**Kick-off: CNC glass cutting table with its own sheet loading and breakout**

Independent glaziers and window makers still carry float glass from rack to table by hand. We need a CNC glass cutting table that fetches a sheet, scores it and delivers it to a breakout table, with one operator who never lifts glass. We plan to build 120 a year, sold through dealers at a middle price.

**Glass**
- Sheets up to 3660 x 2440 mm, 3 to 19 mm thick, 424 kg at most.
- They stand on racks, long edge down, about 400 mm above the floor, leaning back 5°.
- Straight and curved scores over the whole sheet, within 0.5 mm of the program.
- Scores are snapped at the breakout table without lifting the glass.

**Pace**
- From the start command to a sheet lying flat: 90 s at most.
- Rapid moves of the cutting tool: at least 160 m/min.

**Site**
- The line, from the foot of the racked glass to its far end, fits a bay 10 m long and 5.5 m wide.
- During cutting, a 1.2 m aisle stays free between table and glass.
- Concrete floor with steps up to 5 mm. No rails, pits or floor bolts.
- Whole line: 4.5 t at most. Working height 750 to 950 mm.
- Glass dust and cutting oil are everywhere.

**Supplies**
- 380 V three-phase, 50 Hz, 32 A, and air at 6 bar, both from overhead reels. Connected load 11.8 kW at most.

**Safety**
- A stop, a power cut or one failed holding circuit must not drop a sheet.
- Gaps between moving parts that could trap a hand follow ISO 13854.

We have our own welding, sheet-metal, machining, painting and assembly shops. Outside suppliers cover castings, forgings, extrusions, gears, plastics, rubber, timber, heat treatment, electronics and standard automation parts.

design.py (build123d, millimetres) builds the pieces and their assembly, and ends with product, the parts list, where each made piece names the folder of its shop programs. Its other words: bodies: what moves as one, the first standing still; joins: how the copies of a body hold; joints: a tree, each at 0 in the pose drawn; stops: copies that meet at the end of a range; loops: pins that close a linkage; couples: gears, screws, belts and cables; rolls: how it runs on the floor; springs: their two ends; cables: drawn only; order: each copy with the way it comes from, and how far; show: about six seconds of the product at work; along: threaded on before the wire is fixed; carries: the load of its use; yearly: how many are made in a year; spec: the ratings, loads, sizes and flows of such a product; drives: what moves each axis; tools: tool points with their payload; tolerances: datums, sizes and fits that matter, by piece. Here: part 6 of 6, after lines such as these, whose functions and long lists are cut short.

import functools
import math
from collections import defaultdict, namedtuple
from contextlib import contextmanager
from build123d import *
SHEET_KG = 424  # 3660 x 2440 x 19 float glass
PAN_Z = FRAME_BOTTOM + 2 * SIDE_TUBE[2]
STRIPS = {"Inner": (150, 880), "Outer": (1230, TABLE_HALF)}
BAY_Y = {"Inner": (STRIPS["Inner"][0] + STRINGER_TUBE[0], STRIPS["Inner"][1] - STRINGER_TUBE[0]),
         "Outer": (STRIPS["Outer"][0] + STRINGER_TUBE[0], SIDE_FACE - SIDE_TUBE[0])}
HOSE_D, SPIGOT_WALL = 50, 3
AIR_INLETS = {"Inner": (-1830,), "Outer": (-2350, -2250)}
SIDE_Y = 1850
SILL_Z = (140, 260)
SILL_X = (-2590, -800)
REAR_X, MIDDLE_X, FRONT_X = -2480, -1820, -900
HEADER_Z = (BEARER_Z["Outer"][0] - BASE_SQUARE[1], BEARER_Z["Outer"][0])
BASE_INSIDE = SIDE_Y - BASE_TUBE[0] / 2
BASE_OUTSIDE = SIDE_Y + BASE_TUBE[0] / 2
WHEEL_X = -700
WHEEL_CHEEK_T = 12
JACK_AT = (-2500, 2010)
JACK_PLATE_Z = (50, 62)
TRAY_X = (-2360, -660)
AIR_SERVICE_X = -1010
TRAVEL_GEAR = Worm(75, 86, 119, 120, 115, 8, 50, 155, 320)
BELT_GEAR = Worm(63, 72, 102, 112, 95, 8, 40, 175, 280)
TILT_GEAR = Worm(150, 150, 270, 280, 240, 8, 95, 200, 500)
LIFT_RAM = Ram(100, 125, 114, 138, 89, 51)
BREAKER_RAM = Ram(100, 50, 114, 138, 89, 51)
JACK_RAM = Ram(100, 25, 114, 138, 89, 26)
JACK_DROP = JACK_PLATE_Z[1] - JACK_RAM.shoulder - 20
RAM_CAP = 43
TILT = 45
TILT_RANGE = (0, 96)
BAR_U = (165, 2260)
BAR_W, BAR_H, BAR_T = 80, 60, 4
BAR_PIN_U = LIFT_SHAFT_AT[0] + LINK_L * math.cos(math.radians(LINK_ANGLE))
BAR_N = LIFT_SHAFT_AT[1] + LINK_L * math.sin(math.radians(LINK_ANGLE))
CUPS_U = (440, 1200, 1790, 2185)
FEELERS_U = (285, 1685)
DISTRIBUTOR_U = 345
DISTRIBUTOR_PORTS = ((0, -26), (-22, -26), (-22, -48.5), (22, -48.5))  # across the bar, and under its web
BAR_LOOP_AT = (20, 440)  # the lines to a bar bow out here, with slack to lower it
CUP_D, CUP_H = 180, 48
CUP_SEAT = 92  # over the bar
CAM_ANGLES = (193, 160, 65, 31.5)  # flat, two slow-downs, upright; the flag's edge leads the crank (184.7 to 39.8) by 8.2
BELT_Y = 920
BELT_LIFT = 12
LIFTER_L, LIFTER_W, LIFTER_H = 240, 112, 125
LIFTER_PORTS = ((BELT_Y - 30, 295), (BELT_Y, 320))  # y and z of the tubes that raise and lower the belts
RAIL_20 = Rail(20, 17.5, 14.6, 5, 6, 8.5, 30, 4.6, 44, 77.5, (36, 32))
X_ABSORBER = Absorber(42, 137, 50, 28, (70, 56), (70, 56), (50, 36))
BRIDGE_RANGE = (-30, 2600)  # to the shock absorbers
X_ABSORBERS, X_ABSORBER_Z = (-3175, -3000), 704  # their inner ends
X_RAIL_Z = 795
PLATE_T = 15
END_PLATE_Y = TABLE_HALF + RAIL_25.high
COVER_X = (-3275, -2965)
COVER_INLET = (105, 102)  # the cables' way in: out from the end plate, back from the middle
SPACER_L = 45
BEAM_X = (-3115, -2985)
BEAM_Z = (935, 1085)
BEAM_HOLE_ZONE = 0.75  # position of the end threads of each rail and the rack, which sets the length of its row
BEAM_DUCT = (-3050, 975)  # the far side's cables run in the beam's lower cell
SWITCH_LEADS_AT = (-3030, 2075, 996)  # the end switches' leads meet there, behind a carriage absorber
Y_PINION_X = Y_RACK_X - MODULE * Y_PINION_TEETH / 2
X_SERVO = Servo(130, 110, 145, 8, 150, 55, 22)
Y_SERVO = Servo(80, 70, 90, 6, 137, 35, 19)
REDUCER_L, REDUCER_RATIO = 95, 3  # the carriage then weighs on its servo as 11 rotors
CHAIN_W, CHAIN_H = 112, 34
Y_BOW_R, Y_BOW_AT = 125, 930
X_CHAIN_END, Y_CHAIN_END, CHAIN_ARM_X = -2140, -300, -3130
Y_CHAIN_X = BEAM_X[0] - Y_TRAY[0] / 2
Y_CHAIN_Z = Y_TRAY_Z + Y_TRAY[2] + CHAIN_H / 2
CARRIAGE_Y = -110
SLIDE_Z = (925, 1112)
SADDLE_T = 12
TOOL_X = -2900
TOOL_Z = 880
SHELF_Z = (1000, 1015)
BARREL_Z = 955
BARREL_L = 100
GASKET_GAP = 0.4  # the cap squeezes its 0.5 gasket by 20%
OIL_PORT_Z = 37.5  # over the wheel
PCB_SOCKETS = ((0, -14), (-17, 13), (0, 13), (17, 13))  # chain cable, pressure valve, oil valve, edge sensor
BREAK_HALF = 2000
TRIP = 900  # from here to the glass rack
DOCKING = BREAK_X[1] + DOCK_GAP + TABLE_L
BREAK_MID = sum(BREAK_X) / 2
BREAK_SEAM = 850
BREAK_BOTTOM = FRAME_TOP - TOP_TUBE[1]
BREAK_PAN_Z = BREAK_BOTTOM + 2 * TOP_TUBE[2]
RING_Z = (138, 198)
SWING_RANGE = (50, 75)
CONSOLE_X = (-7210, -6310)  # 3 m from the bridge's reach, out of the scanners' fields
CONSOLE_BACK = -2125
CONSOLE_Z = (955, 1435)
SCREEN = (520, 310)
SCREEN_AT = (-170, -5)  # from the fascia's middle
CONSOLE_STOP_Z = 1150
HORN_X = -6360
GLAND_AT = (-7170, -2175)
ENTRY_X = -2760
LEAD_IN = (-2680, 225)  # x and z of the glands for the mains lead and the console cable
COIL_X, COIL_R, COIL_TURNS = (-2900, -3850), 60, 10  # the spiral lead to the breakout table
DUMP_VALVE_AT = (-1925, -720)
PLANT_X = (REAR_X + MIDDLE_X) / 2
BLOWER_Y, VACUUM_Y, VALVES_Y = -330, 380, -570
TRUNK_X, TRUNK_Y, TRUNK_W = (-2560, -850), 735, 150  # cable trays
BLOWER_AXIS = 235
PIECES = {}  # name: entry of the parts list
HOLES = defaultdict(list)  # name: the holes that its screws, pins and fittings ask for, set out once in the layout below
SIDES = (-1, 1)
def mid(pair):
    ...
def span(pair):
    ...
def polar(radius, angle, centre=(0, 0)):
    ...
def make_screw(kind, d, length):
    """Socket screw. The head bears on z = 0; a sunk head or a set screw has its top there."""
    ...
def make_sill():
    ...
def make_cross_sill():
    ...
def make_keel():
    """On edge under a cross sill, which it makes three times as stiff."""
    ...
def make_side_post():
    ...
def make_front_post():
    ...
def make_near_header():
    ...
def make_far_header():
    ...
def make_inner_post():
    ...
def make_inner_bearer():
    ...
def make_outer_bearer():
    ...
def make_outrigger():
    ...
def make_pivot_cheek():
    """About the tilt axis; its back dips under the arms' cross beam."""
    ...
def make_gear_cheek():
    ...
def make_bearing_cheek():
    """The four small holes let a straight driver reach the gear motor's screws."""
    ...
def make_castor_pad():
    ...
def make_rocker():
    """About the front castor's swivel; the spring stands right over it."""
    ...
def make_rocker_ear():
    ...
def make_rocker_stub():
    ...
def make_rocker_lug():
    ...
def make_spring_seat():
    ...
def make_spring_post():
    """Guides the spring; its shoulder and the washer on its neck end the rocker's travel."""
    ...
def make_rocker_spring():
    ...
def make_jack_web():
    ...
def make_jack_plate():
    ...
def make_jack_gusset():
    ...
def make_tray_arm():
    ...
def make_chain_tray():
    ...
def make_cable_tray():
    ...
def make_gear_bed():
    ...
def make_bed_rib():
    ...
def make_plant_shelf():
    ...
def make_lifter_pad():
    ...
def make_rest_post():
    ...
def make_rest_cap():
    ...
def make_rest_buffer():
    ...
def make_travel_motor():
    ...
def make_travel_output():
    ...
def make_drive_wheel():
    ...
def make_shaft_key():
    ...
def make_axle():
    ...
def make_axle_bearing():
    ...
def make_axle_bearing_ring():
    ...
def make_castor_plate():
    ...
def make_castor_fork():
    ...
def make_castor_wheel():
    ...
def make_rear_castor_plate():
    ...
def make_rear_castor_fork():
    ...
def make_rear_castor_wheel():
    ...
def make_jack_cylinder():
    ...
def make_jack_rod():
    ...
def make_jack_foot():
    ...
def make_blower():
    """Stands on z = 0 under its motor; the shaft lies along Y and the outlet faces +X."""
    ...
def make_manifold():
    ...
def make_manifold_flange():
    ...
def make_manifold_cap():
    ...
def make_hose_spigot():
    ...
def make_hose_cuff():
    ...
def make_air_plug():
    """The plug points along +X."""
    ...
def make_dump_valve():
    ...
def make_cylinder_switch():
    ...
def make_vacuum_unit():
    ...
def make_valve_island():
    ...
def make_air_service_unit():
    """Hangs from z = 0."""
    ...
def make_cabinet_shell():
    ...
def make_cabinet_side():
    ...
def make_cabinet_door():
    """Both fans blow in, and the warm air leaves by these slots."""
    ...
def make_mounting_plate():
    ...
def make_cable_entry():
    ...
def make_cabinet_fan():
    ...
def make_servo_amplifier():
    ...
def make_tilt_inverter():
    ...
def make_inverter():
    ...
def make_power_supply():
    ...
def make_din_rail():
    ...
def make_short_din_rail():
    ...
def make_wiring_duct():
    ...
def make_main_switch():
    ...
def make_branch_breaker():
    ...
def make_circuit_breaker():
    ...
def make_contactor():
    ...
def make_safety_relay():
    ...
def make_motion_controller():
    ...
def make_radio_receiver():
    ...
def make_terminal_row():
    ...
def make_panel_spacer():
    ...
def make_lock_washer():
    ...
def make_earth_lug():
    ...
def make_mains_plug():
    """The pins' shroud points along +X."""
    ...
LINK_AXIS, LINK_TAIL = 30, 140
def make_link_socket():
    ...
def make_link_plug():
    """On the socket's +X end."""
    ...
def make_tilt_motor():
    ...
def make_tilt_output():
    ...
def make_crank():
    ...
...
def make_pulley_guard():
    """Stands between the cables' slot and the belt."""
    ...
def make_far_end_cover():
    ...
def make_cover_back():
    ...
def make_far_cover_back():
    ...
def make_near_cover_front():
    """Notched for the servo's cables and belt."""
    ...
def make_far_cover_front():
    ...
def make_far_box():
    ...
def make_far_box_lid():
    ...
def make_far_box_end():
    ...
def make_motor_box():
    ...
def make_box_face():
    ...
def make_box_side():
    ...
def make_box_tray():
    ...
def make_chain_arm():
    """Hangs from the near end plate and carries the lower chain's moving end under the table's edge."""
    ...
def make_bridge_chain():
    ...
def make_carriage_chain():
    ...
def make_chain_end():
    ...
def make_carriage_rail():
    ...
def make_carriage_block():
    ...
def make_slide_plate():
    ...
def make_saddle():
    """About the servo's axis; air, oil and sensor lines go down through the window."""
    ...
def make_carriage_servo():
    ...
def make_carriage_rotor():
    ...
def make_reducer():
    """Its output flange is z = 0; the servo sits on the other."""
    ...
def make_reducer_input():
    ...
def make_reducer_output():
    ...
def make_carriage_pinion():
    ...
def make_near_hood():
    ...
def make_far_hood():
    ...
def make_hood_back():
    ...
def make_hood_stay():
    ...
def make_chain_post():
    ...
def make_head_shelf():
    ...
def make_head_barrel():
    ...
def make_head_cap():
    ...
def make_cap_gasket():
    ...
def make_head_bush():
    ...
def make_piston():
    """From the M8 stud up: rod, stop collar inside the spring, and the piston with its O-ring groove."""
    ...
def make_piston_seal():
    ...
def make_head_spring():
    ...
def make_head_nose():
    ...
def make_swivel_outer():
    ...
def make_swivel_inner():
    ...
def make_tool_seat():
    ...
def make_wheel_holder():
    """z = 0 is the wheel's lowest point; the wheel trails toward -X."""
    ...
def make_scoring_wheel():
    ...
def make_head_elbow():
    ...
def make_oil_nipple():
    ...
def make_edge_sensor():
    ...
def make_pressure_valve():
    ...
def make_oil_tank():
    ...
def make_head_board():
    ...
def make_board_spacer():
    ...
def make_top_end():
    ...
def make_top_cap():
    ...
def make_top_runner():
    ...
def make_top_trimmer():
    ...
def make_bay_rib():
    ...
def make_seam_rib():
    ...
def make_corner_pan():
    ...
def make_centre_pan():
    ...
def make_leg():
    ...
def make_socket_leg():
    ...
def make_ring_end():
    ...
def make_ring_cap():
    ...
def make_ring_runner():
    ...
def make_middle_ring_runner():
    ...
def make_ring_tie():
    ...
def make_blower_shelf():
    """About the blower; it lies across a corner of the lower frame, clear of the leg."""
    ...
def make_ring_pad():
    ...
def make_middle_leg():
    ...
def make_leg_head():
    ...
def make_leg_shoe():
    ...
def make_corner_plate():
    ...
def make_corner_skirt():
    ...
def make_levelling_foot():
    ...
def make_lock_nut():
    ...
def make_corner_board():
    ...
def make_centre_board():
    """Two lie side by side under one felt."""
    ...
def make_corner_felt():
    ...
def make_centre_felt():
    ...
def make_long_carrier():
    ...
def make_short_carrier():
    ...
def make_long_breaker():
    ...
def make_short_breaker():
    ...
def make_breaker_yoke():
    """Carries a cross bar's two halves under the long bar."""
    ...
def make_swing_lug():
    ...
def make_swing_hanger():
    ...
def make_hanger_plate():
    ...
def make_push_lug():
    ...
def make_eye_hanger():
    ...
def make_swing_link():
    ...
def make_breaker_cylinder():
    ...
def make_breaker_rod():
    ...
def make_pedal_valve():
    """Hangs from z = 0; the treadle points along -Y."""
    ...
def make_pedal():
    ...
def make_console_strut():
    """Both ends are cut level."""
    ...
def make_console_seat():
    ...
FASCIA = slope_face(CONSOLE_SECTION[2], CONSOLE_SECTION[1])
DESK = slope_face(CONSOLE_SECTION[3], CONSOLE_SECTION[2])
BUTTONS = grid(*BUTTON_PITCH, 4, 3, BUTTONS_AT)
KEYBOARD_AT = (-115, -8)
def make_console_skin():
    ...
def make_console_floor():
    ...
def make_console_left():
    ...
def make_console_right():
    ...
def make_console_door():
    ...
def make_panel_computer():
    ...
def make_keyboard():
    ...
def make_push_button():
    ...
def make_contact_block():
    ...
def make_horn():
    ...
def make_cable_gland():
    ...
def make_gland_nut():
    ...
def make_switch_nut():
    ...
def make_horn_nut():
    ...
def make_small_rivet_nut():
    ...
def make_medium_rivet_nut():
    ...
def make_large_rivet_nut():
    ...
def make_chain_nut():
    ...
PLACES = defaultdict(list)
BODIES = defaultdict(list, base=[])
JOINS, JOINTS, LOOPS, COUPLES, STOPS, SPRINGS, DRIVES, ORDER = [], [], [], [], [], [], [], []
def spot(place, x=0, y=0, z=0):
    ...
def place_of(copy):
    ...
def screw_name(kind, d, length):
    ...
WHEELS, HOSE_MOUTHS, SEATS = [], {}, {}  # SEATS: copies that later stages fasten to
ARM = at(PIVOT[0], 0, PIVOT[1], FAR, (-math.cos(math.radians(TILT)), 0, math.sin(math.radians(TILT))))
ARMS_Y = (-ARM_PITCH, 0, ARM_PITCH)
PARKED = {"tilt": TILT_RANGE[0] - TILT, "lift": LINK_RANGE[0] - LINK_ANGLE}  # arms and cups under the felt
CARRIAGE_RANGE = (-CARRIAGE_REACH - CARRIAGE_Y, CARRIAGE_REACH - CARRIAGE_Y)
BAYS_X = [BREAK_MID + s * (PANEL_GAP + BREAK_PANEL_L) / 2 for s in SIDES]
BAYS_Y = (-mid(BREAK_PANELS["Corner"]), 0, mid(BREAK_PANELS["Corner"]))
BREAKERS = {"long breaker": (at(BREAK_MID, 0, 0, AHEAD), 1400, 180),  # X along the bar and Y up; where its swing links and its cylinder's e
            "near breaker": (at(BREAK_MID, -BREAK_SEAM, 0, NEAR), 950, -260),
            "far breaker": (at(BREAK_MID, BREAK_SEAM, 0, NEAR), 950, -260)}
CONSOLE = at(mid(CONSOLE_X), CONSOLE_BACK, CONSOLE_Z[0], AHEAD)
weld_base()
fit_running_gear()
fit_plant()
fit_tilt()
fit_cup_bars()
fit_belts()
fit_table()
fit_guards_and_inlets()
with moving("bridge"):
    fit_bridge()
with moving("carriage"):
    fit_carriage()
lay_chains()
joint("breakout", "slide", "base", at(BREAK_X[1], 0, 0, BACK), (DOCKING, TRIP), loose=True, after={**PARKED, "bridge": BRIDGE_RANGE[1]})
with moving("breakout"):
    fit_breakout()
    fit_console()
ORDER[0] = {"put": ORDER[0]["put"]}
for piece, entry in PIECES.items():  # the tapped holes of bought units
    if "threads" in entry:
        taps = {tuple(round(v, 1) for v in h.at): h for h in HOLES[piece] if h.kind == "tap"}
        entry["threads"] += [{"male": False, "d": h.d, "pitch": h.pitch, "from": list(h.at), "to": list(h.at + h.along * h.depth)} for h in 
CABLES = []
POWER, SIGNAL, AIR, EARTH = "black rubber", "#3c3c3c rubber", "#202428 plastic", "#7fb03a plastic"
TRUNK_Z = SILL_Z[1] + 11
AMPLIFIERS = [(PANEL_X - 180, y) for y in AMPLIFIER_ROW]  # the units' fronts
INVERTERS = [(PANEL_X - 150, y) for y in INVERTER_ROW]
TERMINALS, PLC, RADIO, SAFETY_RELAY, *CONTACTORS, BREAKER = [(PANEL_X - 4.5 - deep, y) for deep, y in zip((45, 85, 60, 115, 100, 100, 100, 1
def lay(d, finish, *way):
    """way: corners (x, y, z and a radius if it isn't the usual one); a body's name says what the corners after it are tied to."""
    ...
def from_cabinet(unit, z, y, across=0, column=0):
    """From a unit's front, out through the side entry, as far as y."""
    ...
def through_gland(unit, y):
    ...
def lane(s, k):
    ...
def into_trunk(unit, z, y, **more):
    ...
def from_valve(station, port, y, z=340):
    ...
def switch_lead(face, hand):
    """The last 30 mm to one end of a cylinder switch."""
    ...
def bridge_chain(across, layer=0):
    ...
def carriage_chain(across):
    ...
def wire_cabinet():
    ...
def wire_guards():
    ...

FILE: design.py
def wire_base():
    def terminal_box(copy, gear, rise):
        return [spot(place_of(copy), gear.half + 100 + dx, gear.offset + gear.motor_d / 2 + 24) for dx in (45 + rise, 45)]

    for s, inverter, z in ((-1, INVERTERS[0], 470), (1, INVERTERS[3], 410)):
        x, y = WHEEL_X + 45, s * (BASE_INSIDE - 45)
        box = (WHEEL_X + TRAVEL_GEAR.half + 55, s * (BASE_OUTSIDE + WHEEL_CHEEK_T + TRAVEL_GEAR.width / 2), TRUNK_Z + 5)
        lay(11, POWER, *from_cabinet(inverter, z, y), (TRUNK_X[0], y, box[2]), (x, y, box[2]), (x, *box[1:]), box)
    belt_box = terminal_box("Belt motor-1", BELT_GEAR, 150)
    lay(10, POWER, *from_cabinet(INVERTERS[1], 490, -700), (-2950, -700, 150), "belt frame", (belt_box[0][0], -300, belt_box[0][2]), *belt_box)
    tilt_box = terminal_box("Tilt motor-1", TILT_GEAR, 70)
    lay(12, POWER, *into_trunk(INVERTERS[2], 430, lane(1, 0)), (tilt_box[0][0], lane(1, 0), TRUNK_Z), (tilt_box[0][0], lane(1, 0), tilt_box[0][2]), *tilt_box)
    box, y = spot(place_of("Blower-1"), 0, 75, BLOWER_AXIS + 105), lane(1, 2)
    lay(11, POWER, *into_trunk(CONTACTORS[2], 256, y), (-2400, y, TRUNK_Z), (-2400, y, 400), (-2400, box[1], 400), (-2400, box[1], box[2]), box)
    for k in range(len(CAM_ANGLES)):
        x, _, z = switch = spot(place_of(f"Proximity switch-{k + 1}"), z=29)
        y = lane(1, 3 + k)
        lay(5, SIGNAL, *into_trunk(PLC, 242 + 6 * k, y, across=70, column=1), (x - 60, y, TRUNK_Z), (x, y, max(z, 315)),
            (x, 600, max(z, 315)), (x, 520, z), switch)
    x, y, z = PLANT_X - 31, lane(1, 12), SILL_Z[0] + 292
    lay(7, SIGNAL, *into_trunk(PLC, 280, y, across=70, column=1), (x, y, TRUNK_Z), (x, y, z), (x, VACUUM_Y + 80, z))
    x, y, z = PLANT_X - 170, lane(-1, 0), SILL_Z[0] + 50
    lay(9, SIGNAL, *into_trunk(PLC, 250, y, across=-50), (x, y, TRUNK_Z), (x, y, 340), (x, VALVES_Y, 340), (x, VALVES_Y, z), (PLANT_X - 88, VALVES_Y, z))

    x, y, z, (plug_x, plug_y, plug_z) = AIR_SERVICE_X + 160, BASE_INSIDE - 80, HEADER_Z[0] - 45, spot(place_of("Air plug-1"), -15, 0, 18)
    lay(12, AIR, (plug_x, plug_y, plug_z), (plug_x, plug_y, z), (SILL_X[0], y, TRUNK_Z), (MIDDLE_X, y, TRUNK_Z), (MIDDLE_X, BELT_Y, 310),
        (MIDDLE_X, -y, 310), (x, -y, 310), (x, -y, z), (x, -SIDE_Y, z), (AIR_SERVICE_X + 95, -SIDE_Y, z))
    (x, valve_y), y, port_z = DUMP_VALVE_AT, 100 - SIDE_Y, SILL_Z[0] + 20
    lay(12, AIR, (AIR_SERVICE_X - 95, -SIDE_Y, z), (AIR_SERVICE_X - 160, -SIDE_Y, z), (AIR_SERVICE_X - 160, y, z), (AIR_SERVICE_X - 160, y, 310),
        (x, y, 310), (x, -BELT_Y, 310), (x, -BELT_Y, port_z), (x, valve_y - 40, port_z))
    lay(12, AIR, (x, valve_y + 40, port_z), (x, VALVES_Y - 30, port_z), (PLANT_X + 100, VALVES_Y - 30, port_z))
    ahead, (x, y, z) = (x - 30, valve_y - 25, port_z), (PLANT_X - 250, VACUUM_Y - 280, port_z)  # the ejectors keep their air after a stop
    lay(12, AIR, ahead, (x, *ahead[1:]), (x, y, z), (PLANT_X, y, z), (PLANT_X, y, z + 260), (PLANT_X, VACUUM_Y - 80, z + 260))
    for station, s in enumerate(SIDES):
        for port, z in zip(SIDES, (RAM_CAP / 2, JACK_RAM.dead + JACK_RAM.stroke - RAM_CAP / 2)):
            x, y, low, z = -2610 - 20 * station - 5 * port, -630 - 20 * station - 5 * port, JACK_PLATE_Z[1] + RAM_CAP / 2, JACK_PLATE_Z[1] + z
            lay(8, AIR, *from_valve(station, port, y, 360), (x, y, 360), (x, y, low), (x, s * BASE_INSIDE, low), (x, s * JACK_AT[1], z),
                (JACK_AT[0] - JACK_RAM.width / 2, s * JACK_AT[1], z))
    y = BELT_Y - LIFTER_W / 2
    for port, (port_y, z) in zip(SIDES, LIFTER_PORTS):
        lay(8, AIR, *from_valve(2, port, 70 - y, z), (REAR_X + 28, 70 - y, z), (REAR_X + 28, -y, z))
        lay(8, AIR, *[(FRONT_X + dx, s * dy, z) for s in SIDES for dx, dy in ((28, y), (28, 700), (56, 600))[::-s]])
        for s in SIDES:
            lay(8, AIR, (REAR_X + LIFTER_L / 2, s * port_y, z), (FRONT_X - LIFTER_L / 2, s * port_y, z))


def wire_loader():
    def inward(y):
        """The side of an arm that its lines come from."""
        return -1 if y > 0 else 1

    def over_pivot(y_lane, y, k, turn):
        """Out of the tray, and along the tilt axis, where the line only twists."""
        x, (du, dn) = FRONT_X + 100 + 10 * turn, polar(10, 60 * k)
        hub_x, _, hub_z = spot(ARM, du, dn)
        hand = inward(y)
        start, end = y + hand * (540 + 10 * k), y + hand * 310
        return [(x, y_lane, TRUNK_Z), (x, y_lane, 190), (x, start, 190), (hub_x, start, 190), (hub_x, start, hub_z),
                "loader", spot(ARM, du, dn, end), spot(ARM, 30 - 10 * k, 160, end)]

    def to_bar(bar, y, k):
        return [spot(ARM, 30 - 10 * k, 160, y), spot(ARM, 30 - 10 * k, 270, y), "lift", spot(ARM, *BAR_LOOP_AT, y), bar,
                spot(ARM, BAR_U[0] - 30, BAR_N - 38, y), spot(ARM, BAR_PIN_U + 20, BAR_N - 38, y)]

    under_web = BAR_N + BAR_H / 2 - BAR_T
    for arm, y in enumerate(ARMS_Y):
        bar, barrel = f"cup bar {arm + 1}", place_of(f"Lift cylinder-{arm + 1}")
        # The tubes keep to their own side of the lever, and turn in under the barrel short of the push rods
        for k, z in enumerate((-RAM_CAP / 2, RAM_CAP / 2 - LIFT_RAM.dead - LIFT_RAM.stroke)):
            y_lane, beside, turn_in = lane(-1, 1 + 2 * arm + k), y + inward(y) * (84 + 10 * k), max(z, -1.5 * RAM_CAP)
            valve = from_valve(3 + k, arm - 1, y_lane, 340 + 10 * arm)
            lay(8, AIR, *valve, (valve[0][0], y_lane, TRUNK_Z), *over_pivot(y_lane, y, k, 6 * arm + k), spot(ARM, 30 - 10 * k, 160, beside),
                spot(ARM, 80, 120, beside), spot(ARM, 270, 120, beside),
                f"lift {arm + 1} cylinder", spot(barrel, y - beside, 95, turn_in), *[spot(barrel, 0, 95, turn_in)] * k,
                spot(barrel, 0, 95, z), spot(barrel, 0, LIFT_RAM.width / 2, z))
        x, y_lane, z = PLANT_X + 24 * (arm - 1), lane(1, 7 + arm), SILL_Z[0] + 280
        across, deep = DISTRIBUTOR_PORTS[1]
        lay(8, AIR, (x, VACUUM_Y + 80, z), (x, y_lane, z), (x, y_lane, TRUNK_Z), *over_pivot(y_lane, y, 2, 6 * arm + 2), *to_bar(bar, y - across, 2),
            spot(ARM, DISTRIBUTOR_U - 55, under_web + deep, y - across), spot(ARM, DISTRIBUTOR_U - 6, under_web + deep, y - across))
        for n, (u, (across, deep)) in enumerate(zip(CUPS_U, DISTRIBUTOR_PORTS), 1):
            run = [spot(ARM, run_u, under_web + deep, y - across) for run_u in (DISTRIBUTOR_U + 6, u - 125) if run_u > DISTRIBUTOR_U]
            lay(8, AIR, bar, *run, f"cup {arm + 1}{n}", spot(ARM, u - 35, BAR_N, y), spot(ARM, u - 8, BAR_N, y))
        for k, u in enumerate(FEELERS_U if y else (), 3):
            s = arm - 1
            y_lane, across = lane(s, 7 + k), y - 32.5 * (-1) ** k
            start = into_trunk(PLC, 248 + 6 * k, y_lane, across=70 * s, column=1)
            lay(5, SIGNAL, *start, *over_pivot(y_lane, y, k, 6 * arm + k), *to_bar(bar, across, k), spot(ARM, BAR_PIN_U + 45, BAR_N - 24, across),
                spot(ARM, u, BAR_N - 24, across), spot(ARM, u, BAR_N - 24, y), spot(ARM, u, BAR_N + 10, y))
    y_lane, beside, (front, rear) = lane(-1, 8), ARMS_Y[0] - 84, SEATS["lift switches"]
    lay(4, SIGNAL, *into_trunk(PLC, 254, y_lane, across=-70, column=1), *over_pivot(y_lane, ARMS_Y[0], 5, 5), spot(ARM, -20, 160, beside),
        spot(ARM, 80, 120, beside), spot(ARM, 230, 120, beside), "lift 1 cylinder", spot(front, 90, 0, 28), *switch_lead(front, 1))
    lay(4, SIGNAL, "lift 1 cylinder", switch_lead(front, -1)[1], switch_lead(rear, 1)[1])


def wire_bridge():
    y, deck, riser_y = CARRIAGE_Y, SLIDE_Z[1] + SADDLE_T, -END_PLATE_Y - COVER_INLET[0]

    def onto_bridge(start, k):
        """The lower chain carries its nine lines in two layers."""
        across, layer = 18 - 9 * (k // 2), 5 * (-1) ** k
        chain, x, riser_x = bridge_chain(across, layer), TRAY_X[0] + 60 - layer, mid(COVER_X) - COVER_INLET[1] - across
        (_, chain_y, low), z, top = chain[0], start[-1][2], chain[-1][2]
        return [*start, (x, start[-1][1], z), (x, chain_y, z), (x, chain_y, low), *chain,
                (riser_x, chain_y, top), (riser_x, riser_y + layer, top), (riser_x, riser_y + layer, plugs_z[-1])]

    def onto_carriage(start, k, drop_y, *down_to):
        x, top = Y_CHAIN_X + 10 * k - 15, Y_CHAIN_Z + 2 * Y_BOW_R
        return [*onto_bridge(start, k), (x, riser_y, Y_CHAIN_Z - 70), (x, riser_y, Y_CHAIN_Z), *carriage_chain(x - Y_CHAIN_X),
                *[(x, y + drop_y, z) for z in (top, *down_to)]]

    def into_beam(start, k, to_y):
        x, z = polar(8, 120 * k - 150, BEAM_DUCT)
        return [*onto_bridge(start, k), (COVER_X[0] + 90, riser_y, z - 50), (x, riser_y, z), (x, to_y, z)]

    def servo_plug(s, plug):
        plug_y = s * (END_PLATE_Y + PLATE_T + SPACER_L + plug)
        return [(x, plug_y, plugs_z[s]) for x in (X_SERVO_AT[s][0] - 70, X_SERVO_AT[s][0] - 14)]

    plugs_z = {s: z + X_SERVO.flange / 2 + 9 for s, (_, z) in X_SERVO_AT.items()}
    for k, (d, plug) in enumerate(((9, 45), (7, 90))):  # power with brake, encoder
        near, far, cross = (from_cabinet(unit, z + 10 * k, -1150) for unit, z in zip(AMPLIFIERS, (446, 426, 406)))
        lay(d, POWER, *onto_bridge(near, 4 + k), (COVER_X[1], riser_y - 12 * k, plugs_z[-1]), *servo_plug(-1, plug))
        run = into_beam(far, 6 + k, 12 * k - riser_y)
        lay(d, POWER, *run, (*run[-1][:2], plugs_z[1]), (COVER_X[1], run[-1][1], plugs_z[1]), *servo_plug(1, plug))
        z = deck + REDUCER_L + plug
        lay(d, POWER, *onto_carriage(cross, 2 + k, -90, *[z][k:]), (Y_PINION_X, y - 90, z), (Y_PINION_X, y - Y_SERVO.flange / 2 - 18, z))

    x, off, z = SWITCH_LEADS_AT
    start = [*from_cabinet(PLC, 260, -1000, across=-70, column=1), (ENTRY_X, -1150, 376)]
    lay(5, SIGNAL, *into_beam(start, 8, -END_PLATE_Y), (x, -off, z), (BEAM_X[1], -off, z))
    lay(4, SIGNAL, "bridge", *[(at_x, s * (off - 4.5), z) for s in SIDES for at_x in (BEAM_X[1], x)[::-s]])
    for s in SIDES:
        plate_y, top = s * (END_PLATE_Y - 6), X_ABSORBER_Z + X_ABSORBER.mount[1] / 2
        lay(4, SIGNAL, "bridge", (BEAM_X[1], s * off, z - 4.5), (x, s * off, z - 4.5), (x, s * off, BEAM_Z[0] - 30), (x, plate_y, BEAM_Z[0] - 60),
            (X_ABSORBERS[1] + 20, plate_y, X_RAIL_Z), (X_ABSORBERS[1] + 20, plate_y, top))
        lay(4, SIGNAL, "bridge", (X_ABSORBERS[1] + 10, plate_y, top), (X_ABSORBERS[1] + 10, plate_y, top + 45), (CHAIN_ARM_X, plate_y, top + 45),
            (CHAIN_ARM_X, plate_y, top - 12), (X_ABSORBERS[0], plate_y, top - 12))

    def board(socket, high):
        return [spot(place_of("Head board-1"), *PCB_SOCKETS[socket], z) for z in (high - 6, 2)]

    start = [*from_cabinet(PLC, 284, -1000, across=-20), (ENTRY_X, -1150, 395)]
    lay(8, SIGNAL, *onto_carriage(start, 1, -98, deck + 62), (TOOL_X + 30, y - 98, deck + 62), *board(0, 62))
    valve_x, head_z, window_x = TOOL_X + 10, BARREL_Z + BARREL_L + GASKET_GAP + 24, TOOL_X + 55
    lay(6, AIR, *onto_carriage(from_valve(5, 0, -1150, 386), 0, -84, deck + 22), (valve_x - 75, y - 84, deck + 22),
        (valve_x - 55, y - 55, deck + 22), (valve_x - 25, y - 55, deck + 22))
    lay(6, AIR, "carriage", (valve_x + 10, y - 35, deck + 30), (valve_x + 10, y, deck + 30), (window_x - 5, y, deck + 30),
        (window_x - 5, y, head_z), (TOOL_X + 8, y, head_z))
    lay(4, SIGNAL, "carriage", (valve_x + 25, board(1, 90)[0][1], deck + 90), *board(1, 90))
    lay(4, SIGNAL, "carriage", (valve_x + 20, y + 62, deck + 40), (board(2, 40)[0][0], y + 62, deck + 40), *board(2, 40))
    sensor_x, sensor_y, _ = sensor = spot(place_of("Edge sensor-1"), z=16)
    lay(4, SIGNAL, "carriage", sensor, (sensor_x, sensor_y, head_z - 20), (window_x + 8, y - 10, head_z + 10), (window_x + 8, y - 10, deck + 50), *board(3, 50))
    lay(4, "clear", "carriage", (valve_x + 20, y + 45, deck + 20), (window_x, y + 45, deck + 20), (window_x, y + 12, deck + 20), (window_x, y + 12, SHELF_Z[0]),
        "stroke", (window_x, y + 40, TOOL_Z + 70), (window_x, y, TOOL_Z + OIL_PORT_Z), spot(place_of("Oil nipple-1"), z=5))
    for run, body in ((bridge_chain, "base"), (carriage_chain, "bridge")):  # the side bands of the chains, round their bows too
        for s in SIDES:
            lay(CHAIN_H - 9, "black plastic", body, *run(s * (CHAIN_W / 2 - 21)))


def wire_link():
    """One spiral lead, hanging clear of the floor, takes power, stop circuit, bus and air to the breakout table."""
    here, there = SEATS["link", "base"], SEATS["link", "breakout"]
    x, y, z = spot(here, z=2 * LINK_AXIS)
    lay(16, POWER, *through_gland(TERMINALS, -835), (LEAD_IN[0], -835, z - 70), (x - 20, y, z - 70), (x - 20, y, z))
    lay(11, POWER, *from_cabinet(CONTACTORS[3], 226, -860), (x - 150, -860, 226), (x - 150, -835, z - 100), (x + 5, y, z - 100), (x + 5, y, z))
    gallery = (PLANT_X - 100, VALVES_Y - 30, SILL_Z[0] + 20)
    lay(8, AIR, gallery, (x + 100, *gallery[1:]), (x + 100, gallery[1], z - 60), (x + 30, y, z - 60), (x + 30, y, z))
    quarters, axis = 4 * COIL_TURNS, (y - 15, z + LINK_AXIS - COIL_R)
    turns = [(COIL_X[0] + span(COIL_X) * k / quarters, *polar(COIL_R * math.sqrt(2), 45 + 90 * k, axis), COIL_R) for k in range(quarters + 1)]
    lay(20, POWER, *[spot(here, LINK_TAIL + run, 0, LINK_AXIS) for run in (0, 80)], *turns[:quarters // 2], "breakout", *turns[quarters // 2:],
        *[spot(there, LINK_TAIL + run, 0, LINK_AXIS) for run in (60, 0)])


def wire_breakout():
    socket = SEATS["link", "breakout"]
    inside = [spot(CONSOLE * FASCIA.location, SCREEN_AT[0] - SCREEN[0] / 2 + 40, SCREEN_AT[1] - SCREEN[1] / 2 + up, -36) for up in (-15, 21)]
    (x, y), z, bend = GLAND_AT, BREAK_BOTTOM - 60, spot(socket, -120, -15, 20)
    lay(16, POWER, "breakout", spot(socket, -45, -15, 20), bend, (*bend[:2], z), (bend[0], 100 - BREAK_HALF, z), (x, 100 - BREAK_HALF, z), (x, y, z), (x, y, CONSOLE_Z[0] + 45), *inside)
    fascia, right = CONSOLE * FASCIA.location, SCREEN_AT[0] + SCREEN[0] / 2 - 21
    for k, (u, v) in enumerate(BUTTONS):
        terminal = (right - 15, v - 4 * (k // 3))
        lay(3, SIGNAL, "breakout", spot(fascia, u, v, -52), spot(fascia, u, v, -66), spot(fascia, *terminal, -66), spot(fascia, *terminal, -48))
    port = spot(fascia, *SCREEN_AT, -48)
    behind = (port[0], CONSOLE_BACK - 25, port[2])
    lay(4, SIGNAL, "breakout", *[spot(CONSOLE * DESK.location, *KEYBOARD_AT, z) for z in (0, -30)], (*behind[:2], CONSOLE_Z[0] + 60), behind, port)
    lay(4, SIGNAL, "breakout", *[spot(place_of("Horn-1"), z=z) for z in (-10, -50)], (HORN_X, behind[1] + 12, CONSOLE_Z[1] - 100), behind, port)
    lay(5, SIGNAL, "breakout", *[spot(SEATS["console station"], z=z) for z in (0, -20)], (CONSOLE_X[0] + 40, behind[1], CONSOLE_STOP_Z), behind, port)
    box = spot(place_of("Blower-2"), -45, 50, BLOWER_AXIS + 105)
    lay(11, POWER, "breakout", (spot(socket, -45)[0], *box[1:]), box)
    lug = SEATS["earth", "breakout"]
    lay(4, EARTH, "breakout", lug, (lug[0], box[1] + 45, box[2]), (box[0], box[1] + 45, box[2]))

    pedals = [place_of(f"Pedal valve-{k}") for k in (1, 2, 3)]
    (x, _, z), y, low = spot(socket, -85, 18), -BREAK_SEAM - 80, RING_Z[0] - 25  # the pedals' tubes are clipped under the lower frame
    feed = [spot(socket, -45, 18, 15), spot(socket, -85, 18, 15), (x, y, z), (x, y, low), (BREAK_MID + 100, y, low)]
    for pedal, (number, name) in zip(pedals, enumerate(BREAKERS, 1)):
        barrel = place_of(f"Breaker cylinder-{number}")
        lay(8, AIR, "breakout", *feed, spot(pedal, 30, 260, -25), spot(pedal, 30, 30, -25))
        feed = [spot(pedal, -30, 30, -25), spot(pedal, -30, 260, -25)]
        for s, z in zip(SIDES, (-RAM_CAP / 2, RAM_CAP / 2 - BREAKER_RAM.dead - BREAKER_RAM.stroke)):
            port_x, port_y, _ = spot(barrel, 50 * s, 0, z)
            lay(8, AIR, "breakout", spot(pedal, 10 * s, 30, -25), spot(pedal, 10 * s, 200, -25), (port_x, port_y, RING_Z[0] - 25), (port_x, port_y, 300),
                f"{name} cylinder", spot(barrel, 0, 130, z), spot(barrel, 0, BREAKER_RAM.width / 2, z))


def lay_hoses():
    def hose(mouth, reach, *way, body="base"):
        lay(HOSE_D, "#3a3a3a rubber", body, spot(mouth), spot(mouth, z=reach), *way)

    mouths, top = HOSE_MOUTHS["table"], PAN_Z - 40
    level, outer_y, inner_y = spot(mouths[0])[2], mid(BAY_Y["Outer"]), mid(BAY_Y["Inner"])
    (inner_x,), (rear_x, front_x) = AIR_INLETS["Inner"], AIR_INLETS["Outer"]
    for k, x, y in ((0, front_x, -outer_y), (1, rear_x, outer_y), (2, front_x, outer_y), (3, inner_x, -inner_y), (5, inner_x, inner_y)):
        hose(mouths[k], abs(x - spot(mouths[k])[0]), (x, y, level), (x, y, top))
    x, y, _ = spot(mouths[4], z=100)
    hose(mouths[4], 100, (x, y, 350), (x, -1300, 350), (rear_x, -outer_y, 350), (rear_x, -outer_y, top))
    bays = ((1, 0), (0, 0), (0, 1), (1, 2), (1, 1), (0, 2))
    for mouth, (i, j) in zip(HOSE_MOUTHS["breakout"], bays):
        x, y, _ = spot(mouth, z=150)
        between_legs = [(BREAK_MID, (-700, -250, 650)[j], 280)] * (not i)
        hose(mouth, 150, (x, y, 280), *between_legs, (BAYS_X[i], BAYS_Y[j], 280), (BAYS_X[i], BAYS_Y[j], BREAK_PAN_Z - 40), body="breakout")


wire_cabinet()
wire_guards()
wire_base()
wire_loader()
wire_bridge()
wire_link()
wire_breakout()
lay_hoses()


def copies(make):
    return [place * make() for place in PLACES[make.piece]]


def screw_copies(*size):
    return [place * make_screw(*size) for place in PLACES[screw_name(*size)]]


if __name__ == "__main__":
    assembly = Compound(children=[
        *copies(make_sill),  # Sill
        *copies(make_cross_sill),  # Cross sill
        *copies(make_gear_bed),  # Gear bed
        *copies(make_bed_rib),  # Bed rib
        *copies(make_keel),  # Keel
        *copies(make_plant_shelf),  # Plant shelf
        *copies(make_side_post),  # Side post
        *copies(make_front_post),  # Front post
        *copies(make_gear_cheek),  # Gear cheek
        *copies(make_bearing_cheek),  # Bearing cheek
        *copies(make_near_header),  # Near header
        *copies(make_inner_post),  # Inner post
        *copies(make_inner_bearer),  # Inner bearer
        *copies(make_outer_bearer),  # Outer bearer
        *copies(make_lifter_pad),  # Lifter pad
        *copies(make_outrigger),  # Outrigger
        *copies(make_pivot_cheek),  # Pivot cheek
        *copies(make_rest_post),  # Rest post
        *copies(make_rest_cap),  # Rest cap
        *copies(make_castor_pad),  # Castor pad
        *copies(make_rocker_stub),  # Rocker stub
        *copies(make_spring_seat),  # Spring seat
        *copies(make_rocker_lug),  # Rocker lug
        *copies(make_jack_gusset),  # Jack gusset
        *copies(make_jack_web),  # Jack web
        *copies(make_jack_plate),  # Jack plate
        *copies(make_far_header),  # Far header
        *copies(make_tray_arm),  # Tray arm
        *copies(make_travel_motor),  # Travel motor
        *copies(make_travel_output),  # Travel output
        *copies(make_drive_wheel),  # Drive wheel
        *copies(make_axle),  # Axle
        *copies(make_shaft_key),  # Shaft key
        *copies(make_axle_bearing),  # Axle bearing
        *copies(make_axle_bearing_ring),  # Axle bearing ring
        *copies(make_rocker),  # Rocker
        *copies(make_rocker_ear),  # Rocker ear
        *copies(make_spring_post),  # Spring post
        *copies(make_link_sleeve),  # Link sleeve
        *copies(make_link_bush),  # Link bush
        *copies(make_rocker_spring),  # Rocker spring
        *copies(make_pulley_washer),  # Pulley washer
        *copies(make_castor_plate),  # Castor plate
        *copies(make_castor_fork),  # Castor fork
        *copies(make_castor_wheel),  # Castor wheel
        *copies(make_link_pin),  # Link pin
        *copies(make_link_circlip),  # Link circlip
        *copies(make_rear_castor_plate),  # Rear castor plate
        *copies(make_rear_castor_fork),  # Rear castor fork
        *copies(make_rear_castor_wheel),  # Rear castor wheel
        *copies(make_jack_cylinder),  # Jack cylinder
        *copies(make_jack_rod),  # Jack rod
        *copies(make_jack_foot),  # Jack foot
        *copies(make_cylinder_switch),  # Cylinder switch
        *copies(make_rest_buffer),  # Rest buffer
        *copies(make_chain_tray),  # Chain tray
        *copies(make_chain_end),  # Chain end
        *copies(make_chain_nut),  # Chain nut
        *copies(make_vacuum_unit),  # Vacuum unit
        *copies(make_valve_island),  # Valve island
        *copies(make_blower),  # Blower
        *copies(make_manifold_flange),  # Manifold flange
        *copies(make_manifold),  # Manifold
        *copies(make_manifold_cap),  # Manifold cap
        *copies(make_hose_spigot),  # Hose spigot
        *copies(make_hose_cuff),  # Hose cuff
        *copies(make_air_service_unit),  # Air service unit
        *copies(make_dump_valve),  # Dump valve
        *copies(make_link_socket),  # Link socket
        *copies(make_link_plug),  # Link plug
        *copies(make_cable_tray),  # Cable tray
        *copies(make_cabinet_shell),  # Cabinet shell
        *copies(make_cabinet_side),  # Cabinet side
        *copies(make_panel_spacer),  # Panel spacer
        *copies(make_mounting_plate),  # Mounting plate
        *copies(make_cable_entry),  # Cable entry
        *copies(make_small_rivet_nut),  # Small rivet nut
        *copies(make_cable_gland),  # Cable gland
        *copies(make_gland_nut),  # Gland nut
        *copies(make_cabinet_fan),  # Cabinet fan
        *copies(make_servo_amplifier),  # Servo amplifier
        *copies(make_inverter),  # Inverter
        *copies(make_tilt_inverter),  # Tilt inverter
        *copies(make_power_supply),  # Power supply
        *copies(make_wiring_duct),  # Wiring duct
        *copies(make_din_rail),  # Din rail
        *copies(make_terminal_row),  # Terminal row
        *copies(make_motion_controller),  # Motion controller
        *copies(make_radio_receiver),  # Radio receiver
        *copies(make_safety_relay),  # Safety relay
        *copies(make_contactor),  # Contactor
        *copies(make_circuit_breaker),  # Circuit breaker
        *copies(make_short_din_rail),  # Short din rail
        *copies(make_branch_breaker),  # Branch breaker
        *copies(make_lock_washer),  # Lock washer
        *copies(make_earth_lug),  # Earth lug
        *copies(make_cabinet_door),  # Cabinet door
        *copies(make_main_switch),  # Main switch
        *copies(make_tilt_motor),  # Tilt motor
        *copies(make_tilt_output),  # Tilt output
        *copies(make_crank),  # Crank
        *copies(make_crank_hub),  # Crank hub
        *copies(make_rod_sleeve),  # Rod sleeve
        *copies(make_rod_bush),  # Rod bush
        *copies(make_crank_washer),  # Crank washer
        *copies(make_tilt_flag),  # Tilt flag
        *copies(make_motor_spacer),  # Motor spacer
        *copies(make_sensor_plate),  # Sensor plate
        *copies(make_proximity_switch),  # Proximity switch
        *copies(make_switch_nut),  # Switch nut
        *copies(make_cross_beam),  # Cross beam
        *copies(make_root_plate),  # Root plate
        *copies(make_pivot_ear),  # Pivot ear
        *copies(make_pivot_hub),  # Pivot hub
        *copies(make_outer_arm),  # Outer arm
        *copies(make_arm_cap),  # Arm cap
        *copies(make_cylinder_lug),  # Cylinder lug
        *copies(make_middle_arm),  # Middle arm
        *copies(make_shaft_bush),  # Shaft bush
        *copies(make_pivot_pin),  # Pivot pin
        *copies(make_hub_pin),  # Hub pin
        *copies(make_pivot_bearing),  # Pivot bearing
        *copies(make_pivot_bearing_ring),  # Pivot bearing ring
        *copies(make_push_rod),  # Push rod
        *copies(make_rod_pin),  # Rod pin
        *copies(make_rod_circlip),  # Rod circlip
        *copies(make_lift_lever),  # Lift lever
        *copies(make_lever_hub),  # Lever hub
        *copies(make_lower_link),  # Lower link
        *copies(make_link_hub),  # Link hub
        *copies(make_lift_shaft),  # Lift shaft
        *copies(make_shaft_plug),  # Shaft plug
        *copies(make_lift_cylinder),  # Lift cylinder
        *copies(make_lift_rod),  # Lift rod
        *copies(make_rear_eye),  # Rear eye
        *copies(make_rod_clevis),  # Rod clevis
        *copies(make_eye_pin),  # Eye pin
        *copies(make_clevis_pin),  # Clevis pin
        *copies(make_outer_cup_bar),  # Outer cup bar

        *copies(make_bar_cap),  # Bar cap
        *copies(make_stem_guide),  # Stem guide
        *copies(make_cup_spring),  # Cup spring
        *copies(make_cup_stem),  # Cup stem
        *copies(make_suction_cup),  # Suction cup
        *copies(make_vacuum_elbow),  # Vacuum elbow
        *copies(make_vacuum_distributor),  # Vacuum distributor
        *copies(make_feeler),  # Feeler
        *copies(make_upper_link),  # Upper link
        *copies(make_middle_cup_bar),  # Middle cup bar
        *copies(make_lifter_cylinder),  # Lifter cylinder
        *copies(make_lifter_table),  # Lifter table
        *copies(make_belt_leg),  # Belt leg
        *copies(make_bed_dowel),  # Bed dowel
        *copies(make_near_belt_bed),  # Near belt bed
        *copies(make_far_belt_bed),  # Far belt bed
        *copies(make_belt_tie),  # Belt tie
        *copies(make_head_plate),  # Head plate
        *copies(make_torque_plate),  # Torque plate
        *copies(make_belt_motor),  # Belt motor
        *copies(make_belt_output),  # Belt output
        *copies(make_drive_pulley),  # Drive pulley
        *copies(make_pulley_lagging),  # Pulley lagging
        *copies(make_belt_shaft),  # Belt shaft
        *copies(make_pulley_pin),  # Pulley pin
        *copies(make_belt_bearing),  # Belt bearing
        *copies(make_belt_bearing_ring),  # Belt bearing ring
        *copies(make_idler),  # Idler
        *copies(make_bearing_outer),  # Bearing outer
        *copies(make_bearing_inner),  # Bearing inner
        *copies(make_idler_axle),  # Idler axle
        *copies(make_idler_spacer),  # Idler spacer
        *copies(make_tension_plate),  # Tension plate
        *copies(make_take_up_screw),  # Take up screw
        *copies(make_conveyor_belt),  # Conveyor belt
        *copies(make_rear_member),  # Rear member
        *copies(make_stringer),  # Stringer
        *copies(make_stud_pad),  # Stud pad
        *copies(make_inner_wide_rib),  # Inner wide rib
        *copies(make_inner_rib),  # Inner rib
        *copies(make_inner_pan),  # Inner pan
        *copies(make_inner_fascia),  # Inner fascia
        *copies(make_near_side_member),  # Near side member
        *copies(make_outer_wide_rib),  # Outer wide rib
        *copies(make_outer_rib),  # Outer rib
        *copies(make_outer_pan),  # Outer pan
        *copies(make_outer_fascia),  # Outer fascia
        *copies(make_stop_dog),  # Stop dog
        *copies(make_stop_bracket),  # Stop bracket
        *copies(make_dock_post),  # Dock post
        *copies(make_far_side_member),  # Far side member
        *copies(make_levelling_stud),  # Levelling stud
        *copies(make_levelling_nut),  # Levelling nut
        *copies(make_near_rail_bed),  # Near rail bed
        *copies(make_grout),  # Grout
        *copies(make_bridge_rack),  # Bridge rack
        *copies(make_bridge_rail),  # Bridge rail
        *copies(make_bridge_block),  # Bridge block
        *copies(make_stop_block),  # Stop block
        *copies(make_inner_board),  # Inner board
        *copies(make_inner_felt),  # Inner felt
        *copies(make_inner_edging),  # Inner edging
        *copies(make_outer_board),  # Outer board
        *copies(make_outer_felt),  # Outer felt
        *copies(make_outer_edging),  # Outer edging
        *copies(make_side_edging),  # Side edging
        *copies(make_far_rail_bed),  # Far rail bed
        *copies(make_safety_bumper),  # Safety bumper
        *copies(make_dock_sensor),  # Dock sensor
        *copies(make_stop_station),  # Stop station
        *copies(make_stop_mushroom),  # Stop mushroom
        *copies(make_mains_plug),  # Mains plug
        *copies(make_air_plug),  # Air plug
        *copies(make_near_end_plate),  # Near end plate
        *copies(make_pinion_housing),  # Pinion housing
        *copies(make_pinion_bearing_outer),  # Pinion bearing outer
        *copies(make_pinion_bearing_inner),  # Pinion bearing inner
        *copies(make_bearing_retainer),  # Bearing retainer
        *copies(make_bridge_pinion),  # Bridge pinion
        *copies(make_bridge_absorber),  # Bridge absorber
        *copies(make_bridge_plunger),  # Bridge plunger
        *copies(make_far_end_plate),  # Far end plate
        *copies(make_beam),  # Beam
        *copies(make_beam_tray),  # Beam tray
        *copies(make_carriage_rack),  # Carriage rack
        *copies(make_carriage_rail),  # Carriage rail
        *copies(make_carriage_block),  # Carriage block
        *copies(make_carriage_absorber),  # Carriage absorber
        *copies(make_carriage_plunger),  # Carriage plunger
        *copies(make_chain_arm),  # Chain arm
        *copies(make_pulley_spacer),  # Pulley spacer
        *copies(make_pinion_key),  # Pinion key
        *copies(make_large_pulley),  # Large pulley
        *copies(make_bridge_servo),  # Bridge servo
        *copies(make_bridge_rotor),  # Bridge rotor
        *copies(make_small_pulley),  # Small pulley
        *copies(make_servo_belt),  # Servo belt
        *copies(make_roller_eccentric),  # Roller eccentric
        *copies(make_tension_roller),  # Tension roller
        *copies(make_end_cover),  # End cover
        *copies(make_pulley_guard),  # Pulley guard
        *copies(make_cover_back),  # Cover back
        *copies(make_near_cover_front),  # Near cover front
        *copies(make_far_end_cover),  # Far end cover
        *copies(make_far_cover_back),  # Far cover back
        *copies(make_far_cover_front),  # Far cover front
        *copies(make_far_box),  # Far box
        *copies(make_far_box_lid),  # Far box lid
        *copies(make_far_box_end),  # Far box end
        *copies(make_motor_box),  # Motor box
        *copies(make_box_face),  # Box face
        *copies(make_box_side),  # Box side
        *copies(make_box_tray),  # Box tray
        *copies(make_slide_plate),  # Slide plate
        *copies(make_head_shelf),  # Head shelf
        *copies(make_head_barrel),  # Head barrel
        *copies(make_head_bush),  # Head bush
        *copies(make_head_spring),  # Head spring
        *copies(make_piston),  # Piston
        *copies(make_piston_seal),  # Piston seal
        *copies(make_head_nose),  # Head nose
        *copies(make_swivel_outer),  # Swivel outer
        *copies(make_swivel_inner),  # Swivel inner
        *copies(make_tool_seat),  # Tool seat
        *copies(make_wheel_holder),  # Wheel holder
        *copies(make_scoring_wheel),  # Scoring wheel
        *copies(make_cap_gasket),  # Cap gasket
        *copies(make_head_cap),  # Head cap
        *copies(make_head_elbow),  # Head elbow
        *copies(make_oil_nipple),  # Oil nipple
        *copies(make_edge_sensor),  # Edge sensor
        *copies(make_reducer),  # Reducer
        *copies(make_reducer_input),  # Reducer input
        *copies(make_reducer_output),  # Reducer output
        *copies(make_carriage_pinion),  # Carriage pinion
        *copies(make_saddle),  # Saddle
        *copies(make_carriage_servo),  # Carriage servo
        *copies(make_carriage_rotor),  # Carriage rotor
        *copies(make_pressure_valve),  # Pressure valve
        *copies(make_oil_tank),  # Oil tank
        *copies(make_board_spacer),  # Board spacer
        *copies(make_head_board),  # Head board
        *copies(make_chain_post),  # Chain post
        *copies(make_hood_stay),  # Hood stay
        *copies(make_hood_back),  # Hood back
        *copies(make_near_hood),  # Near hood
        *copies(make_medium_rivet_nut),  # Medium rivet nut
        *copies(make_far_hood),  # Far hood
        *copies(make_bridge_chain),  # Bridge chain
        *copies(make_carriage_chain),  # Carriage chain
        *copies(make_top_end),  # Top end
        *copies(make_top_cap),  # Top cap
        *copies(make_top_runner),  # Top runner
        *copies(make_top_trimmer),  # Top trimmer
        *copies(make_bay_rib),  # Bay rib
        *copies(make_corner_pan),  # Corner pan
        *copies(make_seam_rib),  # Seam rib
        *copies(make_centre_pan),  # Centre pan
        *copies(make_eye_hanger),  # Eye hanger
        *copies(make_leg),  # Leg
        *copies(make_ring_end),  # Ring end
        *copies(make_ring_cap),  # Ring cap
        *copies(make_ring_runner),  # Ring runner
        *copies(make_ring_pad),  # Ring pad
        *copies(make_middle_ring_runner),  # Middle ring runner
        *copies(make_socket_leg),  # Socket leg
        *copies(make_ring_tie),  # Ring tie
        *copies(make_blower_shelf),  # Blower shelf
        *copies(make_console_strut),  # Console strut
        *copies(make_console_seat),  # Console seat
        *copies(make_corner_plate),  # Corner plate
        *copies(make_corner_skirt),  # Corner skirt
        *copies(make_large_rivet_nut),  # Large rivet nut
        *copies(make_levelling_foot),  # Levelling foot
        *copies(make_lock_nut),  # Lock nut
        *copies(make_pedal_valve),  # Pedal valve
        *copies(make_pedal),  # Pedal
        *copies(make_long_carrier),  # Long carrier
        *copies(make_push_lug),  # Push lug
        *copies(make_swing_lug),  # Swing lug
        *copies(make_long_breaker),  # Long breaker
        *copies(make_hanger_plate),  # Hanger plate
        *copies(make_swing_hanger),  # Swing hanger
        *copies(make_swing_link),  # Swing link
        *copies(make_breaker_cylinder),  # Breaker cylinder
        *copies(make_breaker_rod),  # Breaker rod
        *copies(make_short_carrier),  # Short carrier
        *copies(make_breaker_yoke),  # Breaker yoke
        *copies(make_short_breaker),  # Short breaker
        *copies(make_leg_shoe),  # Leg shoe
        *copies(make_middle_leg),  # Middle leg
        *copies(make_leg_head),  # Leg head
        *copies(make_corner_board),  # Corner board
        *copies(make_corner_felt),  # Corner felt
        *copies(make_centre_board),  # Centre board
        *copies(make_centre_felt),  # Centre felt
        *copies(make_console_skin),  # Console skin
        *copies(make_console_floor),  # Console floor
        *copies(make_console_left),  # Console left
        *copies(make_console_right),  # Console right
        *copies(make_panel_computer),  # Panel computer
        *copies(make_keyboard),  # Keyboard
        *copies(make_push_button),  # Push button
        *copies(make_contact_block),  # Contact block
        *copies(make_horn),  # Horn
        *copies(make_horn_nut),  # Horn nut
        *copies(make_console_door),  # Console door
        *screw_copies("Cap", 8, 25),  # Cap screw M8x25
        *screw_copies("Set", 6, 10),  # Set screw M6x10
        *screw_copies("Set", 8, 12),  # Set screw M8x12
        *screw_copies("Cap", 10, 25),  # Cap screw M10x25
        *screw_copies("Set", 6, 6),  # Set screw M6x6
        *screw_copies("Cap", 6, 16),  # Cap screw M6x16
        *screw_copies("Cap", 8, 16),  # Cap screw M8x16
        *screw_copies("Cap", 3, 12),  # Cap screw M3x12
        *screw_copies("Sunk", 4, 8),  # Sunk screw M4x8
        *screw_copies("Button", 5, 16),  # Button screw M5x16
        *screw_copies("Button", 4, 8),  # Button screw M4x8
        *screw_copies("Cap", 6, 12),  # Cap screw M6x12
        *screw_copies("Button", 4, 12),  # Button screw M4x12
        *screw_copies("Button", 5, 8),  # Button screw M5x8
        *screw_copies("Cap", 8, 20),  # Cap screw M8x20
        *screw_copies("Button", 4, 20),  # Button screw M4x20
        *screw_copies("Button", 4, 6),  # Button screw M4x6
        *screw_copies("Button", 5, 12),  # Button screw M5x12
        *screw_copies("Button", 4, 10),  # Button screw M4x10
        *screw_copies("Cap", 16, 45),  # Cap screw M16x45
        *screw_copies("Cap", 8, 65),  # Cap screw M8x65
        *screw_copies("Cap", 14, 30),  # Cap screw M14x30
        *screw_copies("Cap", 10, 30),  # Cap screw M10x30
        *screw_copies("Cap", 4, 12),  # Cap screw M4x12
        *screw_copies("Sunk", 4, 12),  # Sunk screw M4x12
        *screw_copies("Cap", 6, 20),  # Cap screw M6x20
        *screw_copies("Set", 6, 12),  # Set screw M6x12
        *screw_copies("Sunk", 8, 25),  # Sunk screw M8x25
        *screw_copies("Cap", 6, 30),  # Cap screw M6x30
        *screw_copies("Cap", 8, 40),  # Cap screw M8x40
        *screw_copies("Sunk", 5, 35),  # Sunk screw M5x35
        *screw_copies("Button", 5, 10),  # Button screw M5x10
        *screw_copies("Cap", 5, 25),  # Cap screw M5x25
        *screw_copies("Cap", 6, 22),  # Cap screw M6x22
        *screw_copies("Cap", 10, 40),  # Cap screw M10x40
        *screw_copies("Sunk", 4, 10),  # Sunk screw M4x10
        *screw_copies("Cap", 5, 16),  # Cap screw M5x16
        *screw_copies("Set", 5, 5),  # Set screw M5x5
        *screw_copies("Set", 5, 6),  # Set screw M5x6
        *screw_copies("Cap", 8, 55),  # Cap screw M8x55
        *screw_copies("Cap", 5, 20),  # Cap screw M5x20
        *screw_copies("Set", 3, 4),  # Set screw M3x4
        *screw_copies("Cap", 4, 20),  # Cap screw M4x20
        *screw_copies("Sunk", 6, 25),  # Sunk screw M6x25
        *screw_copies("Cap", 6, 25),  # Cap screw M6x25
        *screw_copies("Cap", 3, 16),  # Cap screw M3x16
        *screw_copies("Cap", 6, 35),  # Cap screw M6x35
        *screw_copies("Sunk", 5, 50),  # Sunk screw M5x50
        *screw_copies("Sunk", 4, 16),  # Sunk screw M4x16
        *screw_copies("Sunk", 4, 25),  # Sunk screw M4x25
    ])

CUTTING = [({"near jack": JACK_DROP, "far jack": JACK_DROP}, 0.4),
           ({"bridge": 200, "carriage": -1600}, 0.5),
           ({"stroke": -26, "swivel": 90}, 0.2),  # score across, then along
           ({"carriage": 1750}, 1),
           ({"swivel": 0}, 0.1),
           ({"bridge": 2500}, 0.8),
           ({"stroke": 0, "near jack": 0, "far jack": 0}, 0.2),
           ({"bridge": BRIDGE_RANGE[1], "carriage": CARRIAGE_RANGE[1]}, 0.2),  # the bridge waits at the front, away from the breakout table
           ({"roll": DOCKING, "breakout": DOCKING, "belt lift": BELT_LIFT}, 0.6),  # back up, hand the sheet over and snap it
           ({"belts": -360}, 0.5),
           ({f"{name} swing": span(SWING_RANGE) for name in BREAKERS}, 0.4)]

# The beam's first and last threads for its two rails, and for its rack
GUIDE_THREADS = ([h for h in HOLES["Beam"] if h.d == RAIL_20.screw], [h for h in HOLES["Beam"] if h.along.Y < -0.5])
ROW_ENDS = [h for row in GUIDE_THREADS for h in row if abs(h.at.Z) > max(other.at.Z for other in row) - 1]

product = {
    "name": "CNC glass loading, cutting and breakout table",
    "yearly": 120,

    "pieces": PIECES,
    "bodies": BODIES,
    "joins": JOINS,
    "joints": JOINTS,
    "stops": STOPS,
    "loops": LOOPS,
    "couples": COUPLES,
    "springs": SPRINGS,
    "drives": DRIVES,
    "rolls": {"along": [1, 0, 0], "wheels": WHEELS},
    "tools": [{"on": "Middle cup bar-1", "at": spot(ARM, mid((CUPS_U[0], CUPS_U[-1])), BAR_N + BAR_H / 2 + CUP_SEAT + CUP_H), "payload_kg": SHEET_KG},
              {"on": SEATS["tool"], "at": [TOOL_X, CARRIAGE_Y, TOOL_Z], "payload_kg": 0}],
    "carries": [{"on": [f"Suction cup-{k}" for k in range(1, 13)], "newtons": round(9.81 * SHEET_KG)},
                {"on": [f"{strip} felt-{k}" for strip in STRIPS for k in range(1, 5)], "newtons": round(9.81 * SHEET_KG)},
                {"on": [f"{name}-{k + 1}" for name in ("Corner felt", "Centre felt") for k in range(len(PLACES[name]))], "newtons": round(9.81 * SHEET_KG)}],
    # Supply rails
    #   380 V 3-phase, 32 A: from the works' overhead reel to the inlet plug, 20 mm lead (5 x 6 mm2), main switch, breaker with residual-current trip.
    #   Earth: a stud each on the mounting plate, the cabinet's shell and door, the base and the breakout frame, and a core in every motor cable.
    #   380 V drive bus, 21 A: through two contactors in series, which the safety relay drops, to a 16 A breaker each for servos and inverters.
    #   380 V, 8 A: a third 16 A breaker for the blowers and the power supply.
    #   24 V, 10 A: power supply, for the PLC, relays, radio, valves, servo brakes, sensors, fans, console and head board.
    #   Air, 6 bar: overhead reel, plug, service unit, 12 mm tube, dump valve, valve island and pedal valves. The ejectors are fed ahead of the dump valve.
    #   The breakout table gets its blower's power, earth, 24 V, stop circuit, bus and air by the 20 mm spiral lead, which unplugs at each end.
    # Motors and brakes
    #   Bridge servos (11 A peak) with brakes and encoders: amplifiers 1 and 2, 9 and 7 mm cables through the lower chain, the far pair on through the beam.
    #   Carriage servo (8 A peak) and its encoder: amplifier 3, 9 and 7 mm cables through both chains.
    #   Travel motors (2 A) with brakes: inverters 1 and 3 and their brake outputs, 11 mm cables along the sills.
    #   Belt motor (2.8 A): inverter 2, 10 mm cable. Tilt motor (5 A) with brake: tilt inverter, 12 mm cable in the far tray.
    #   Blowers (3.4 A): contactors 3 and 4, 11 mm cables. Cabinet fans: 24 V, 4 mm leads.
    # Inputs and valves
    #   Four tilt switches and four feelers: PLC, 5 mm leads in the trays. Vacuum unit, with a switch for each arm: 7 mm. Valve island: 9 mm.
    #   Cylinder switches (cups up and down, belts up and down, each jack up): PLC, 4 mm leads. The bridge runs only with arms, cups and belts down.
    #   End switches of the six shock absorbers: one loop to the PLC and the amplifiers' limit inputs, 5 mm through the lower chain, 4 mm on the bridge.
    #   Dock sensors: the PLC's analogue inputs, 5 mm leads. They steer the wheels, and slow them to 30 mm/s over the last 500 mm.
    #   The machine backs up past its working place only with the bridge at the front, whose torque then stays off.
    #   Edge sensor, pressure valve and oil valve: 4 mm leads to the head board, and an 8 mm cable through both chains to the PLC,
    #   whose analogue output sets the pressure.
    #   The twelve buttons, keyboard and horn end at the panel computer's terminals.
    # Stop circuit
    #   Four stop buttons under the top's corners and the bumper, by 5 mm leads, and the console's button: both channels of the safety relay.
    #   At once it ramps all motors down, drops the blowers and opens the dump valve (6 mm lead); pilot checks hold the cups and belts, and vacuum stays.
    #   After 0.5 s it drops the drive bus, and the brakes fall in.
    "cables": CABLES,
    "tolerances": {"Beam": {"features": [{"at": list(h.at + h.along * 4), "position": BEAM_HOLE_ZONE} for h in ROW_ENDS]}},
    "order": ORDER,
    "show": [{"move": {"tilt": TILT_RANGE[1] - TILT, "lift": 0, "roll": TRIP, "breakout": TRIP}, "seconds": 1},  # drive to the rack and take a sheet
             {"move": {"tilt": PARKED["tilt"], "lift": 0, "roll": 0, "breakout": 0}, "seconds": 1.3},  # come back and lay it down
             *({"move": {**PARKED, **move}, "seconds": seconds} for move, seconds in CUTTING)],
    "spec": {"grams": 3900000, "volts": 380, "watts": 11800,
             "flows": [{"of": "air", "bar": 0.8, "in": spot(place_of("Suction cup-1"), z=30), "out": spot(place_of("Vacuum elbow-1"), 15, 0, 14), "bore": 5}]},
}
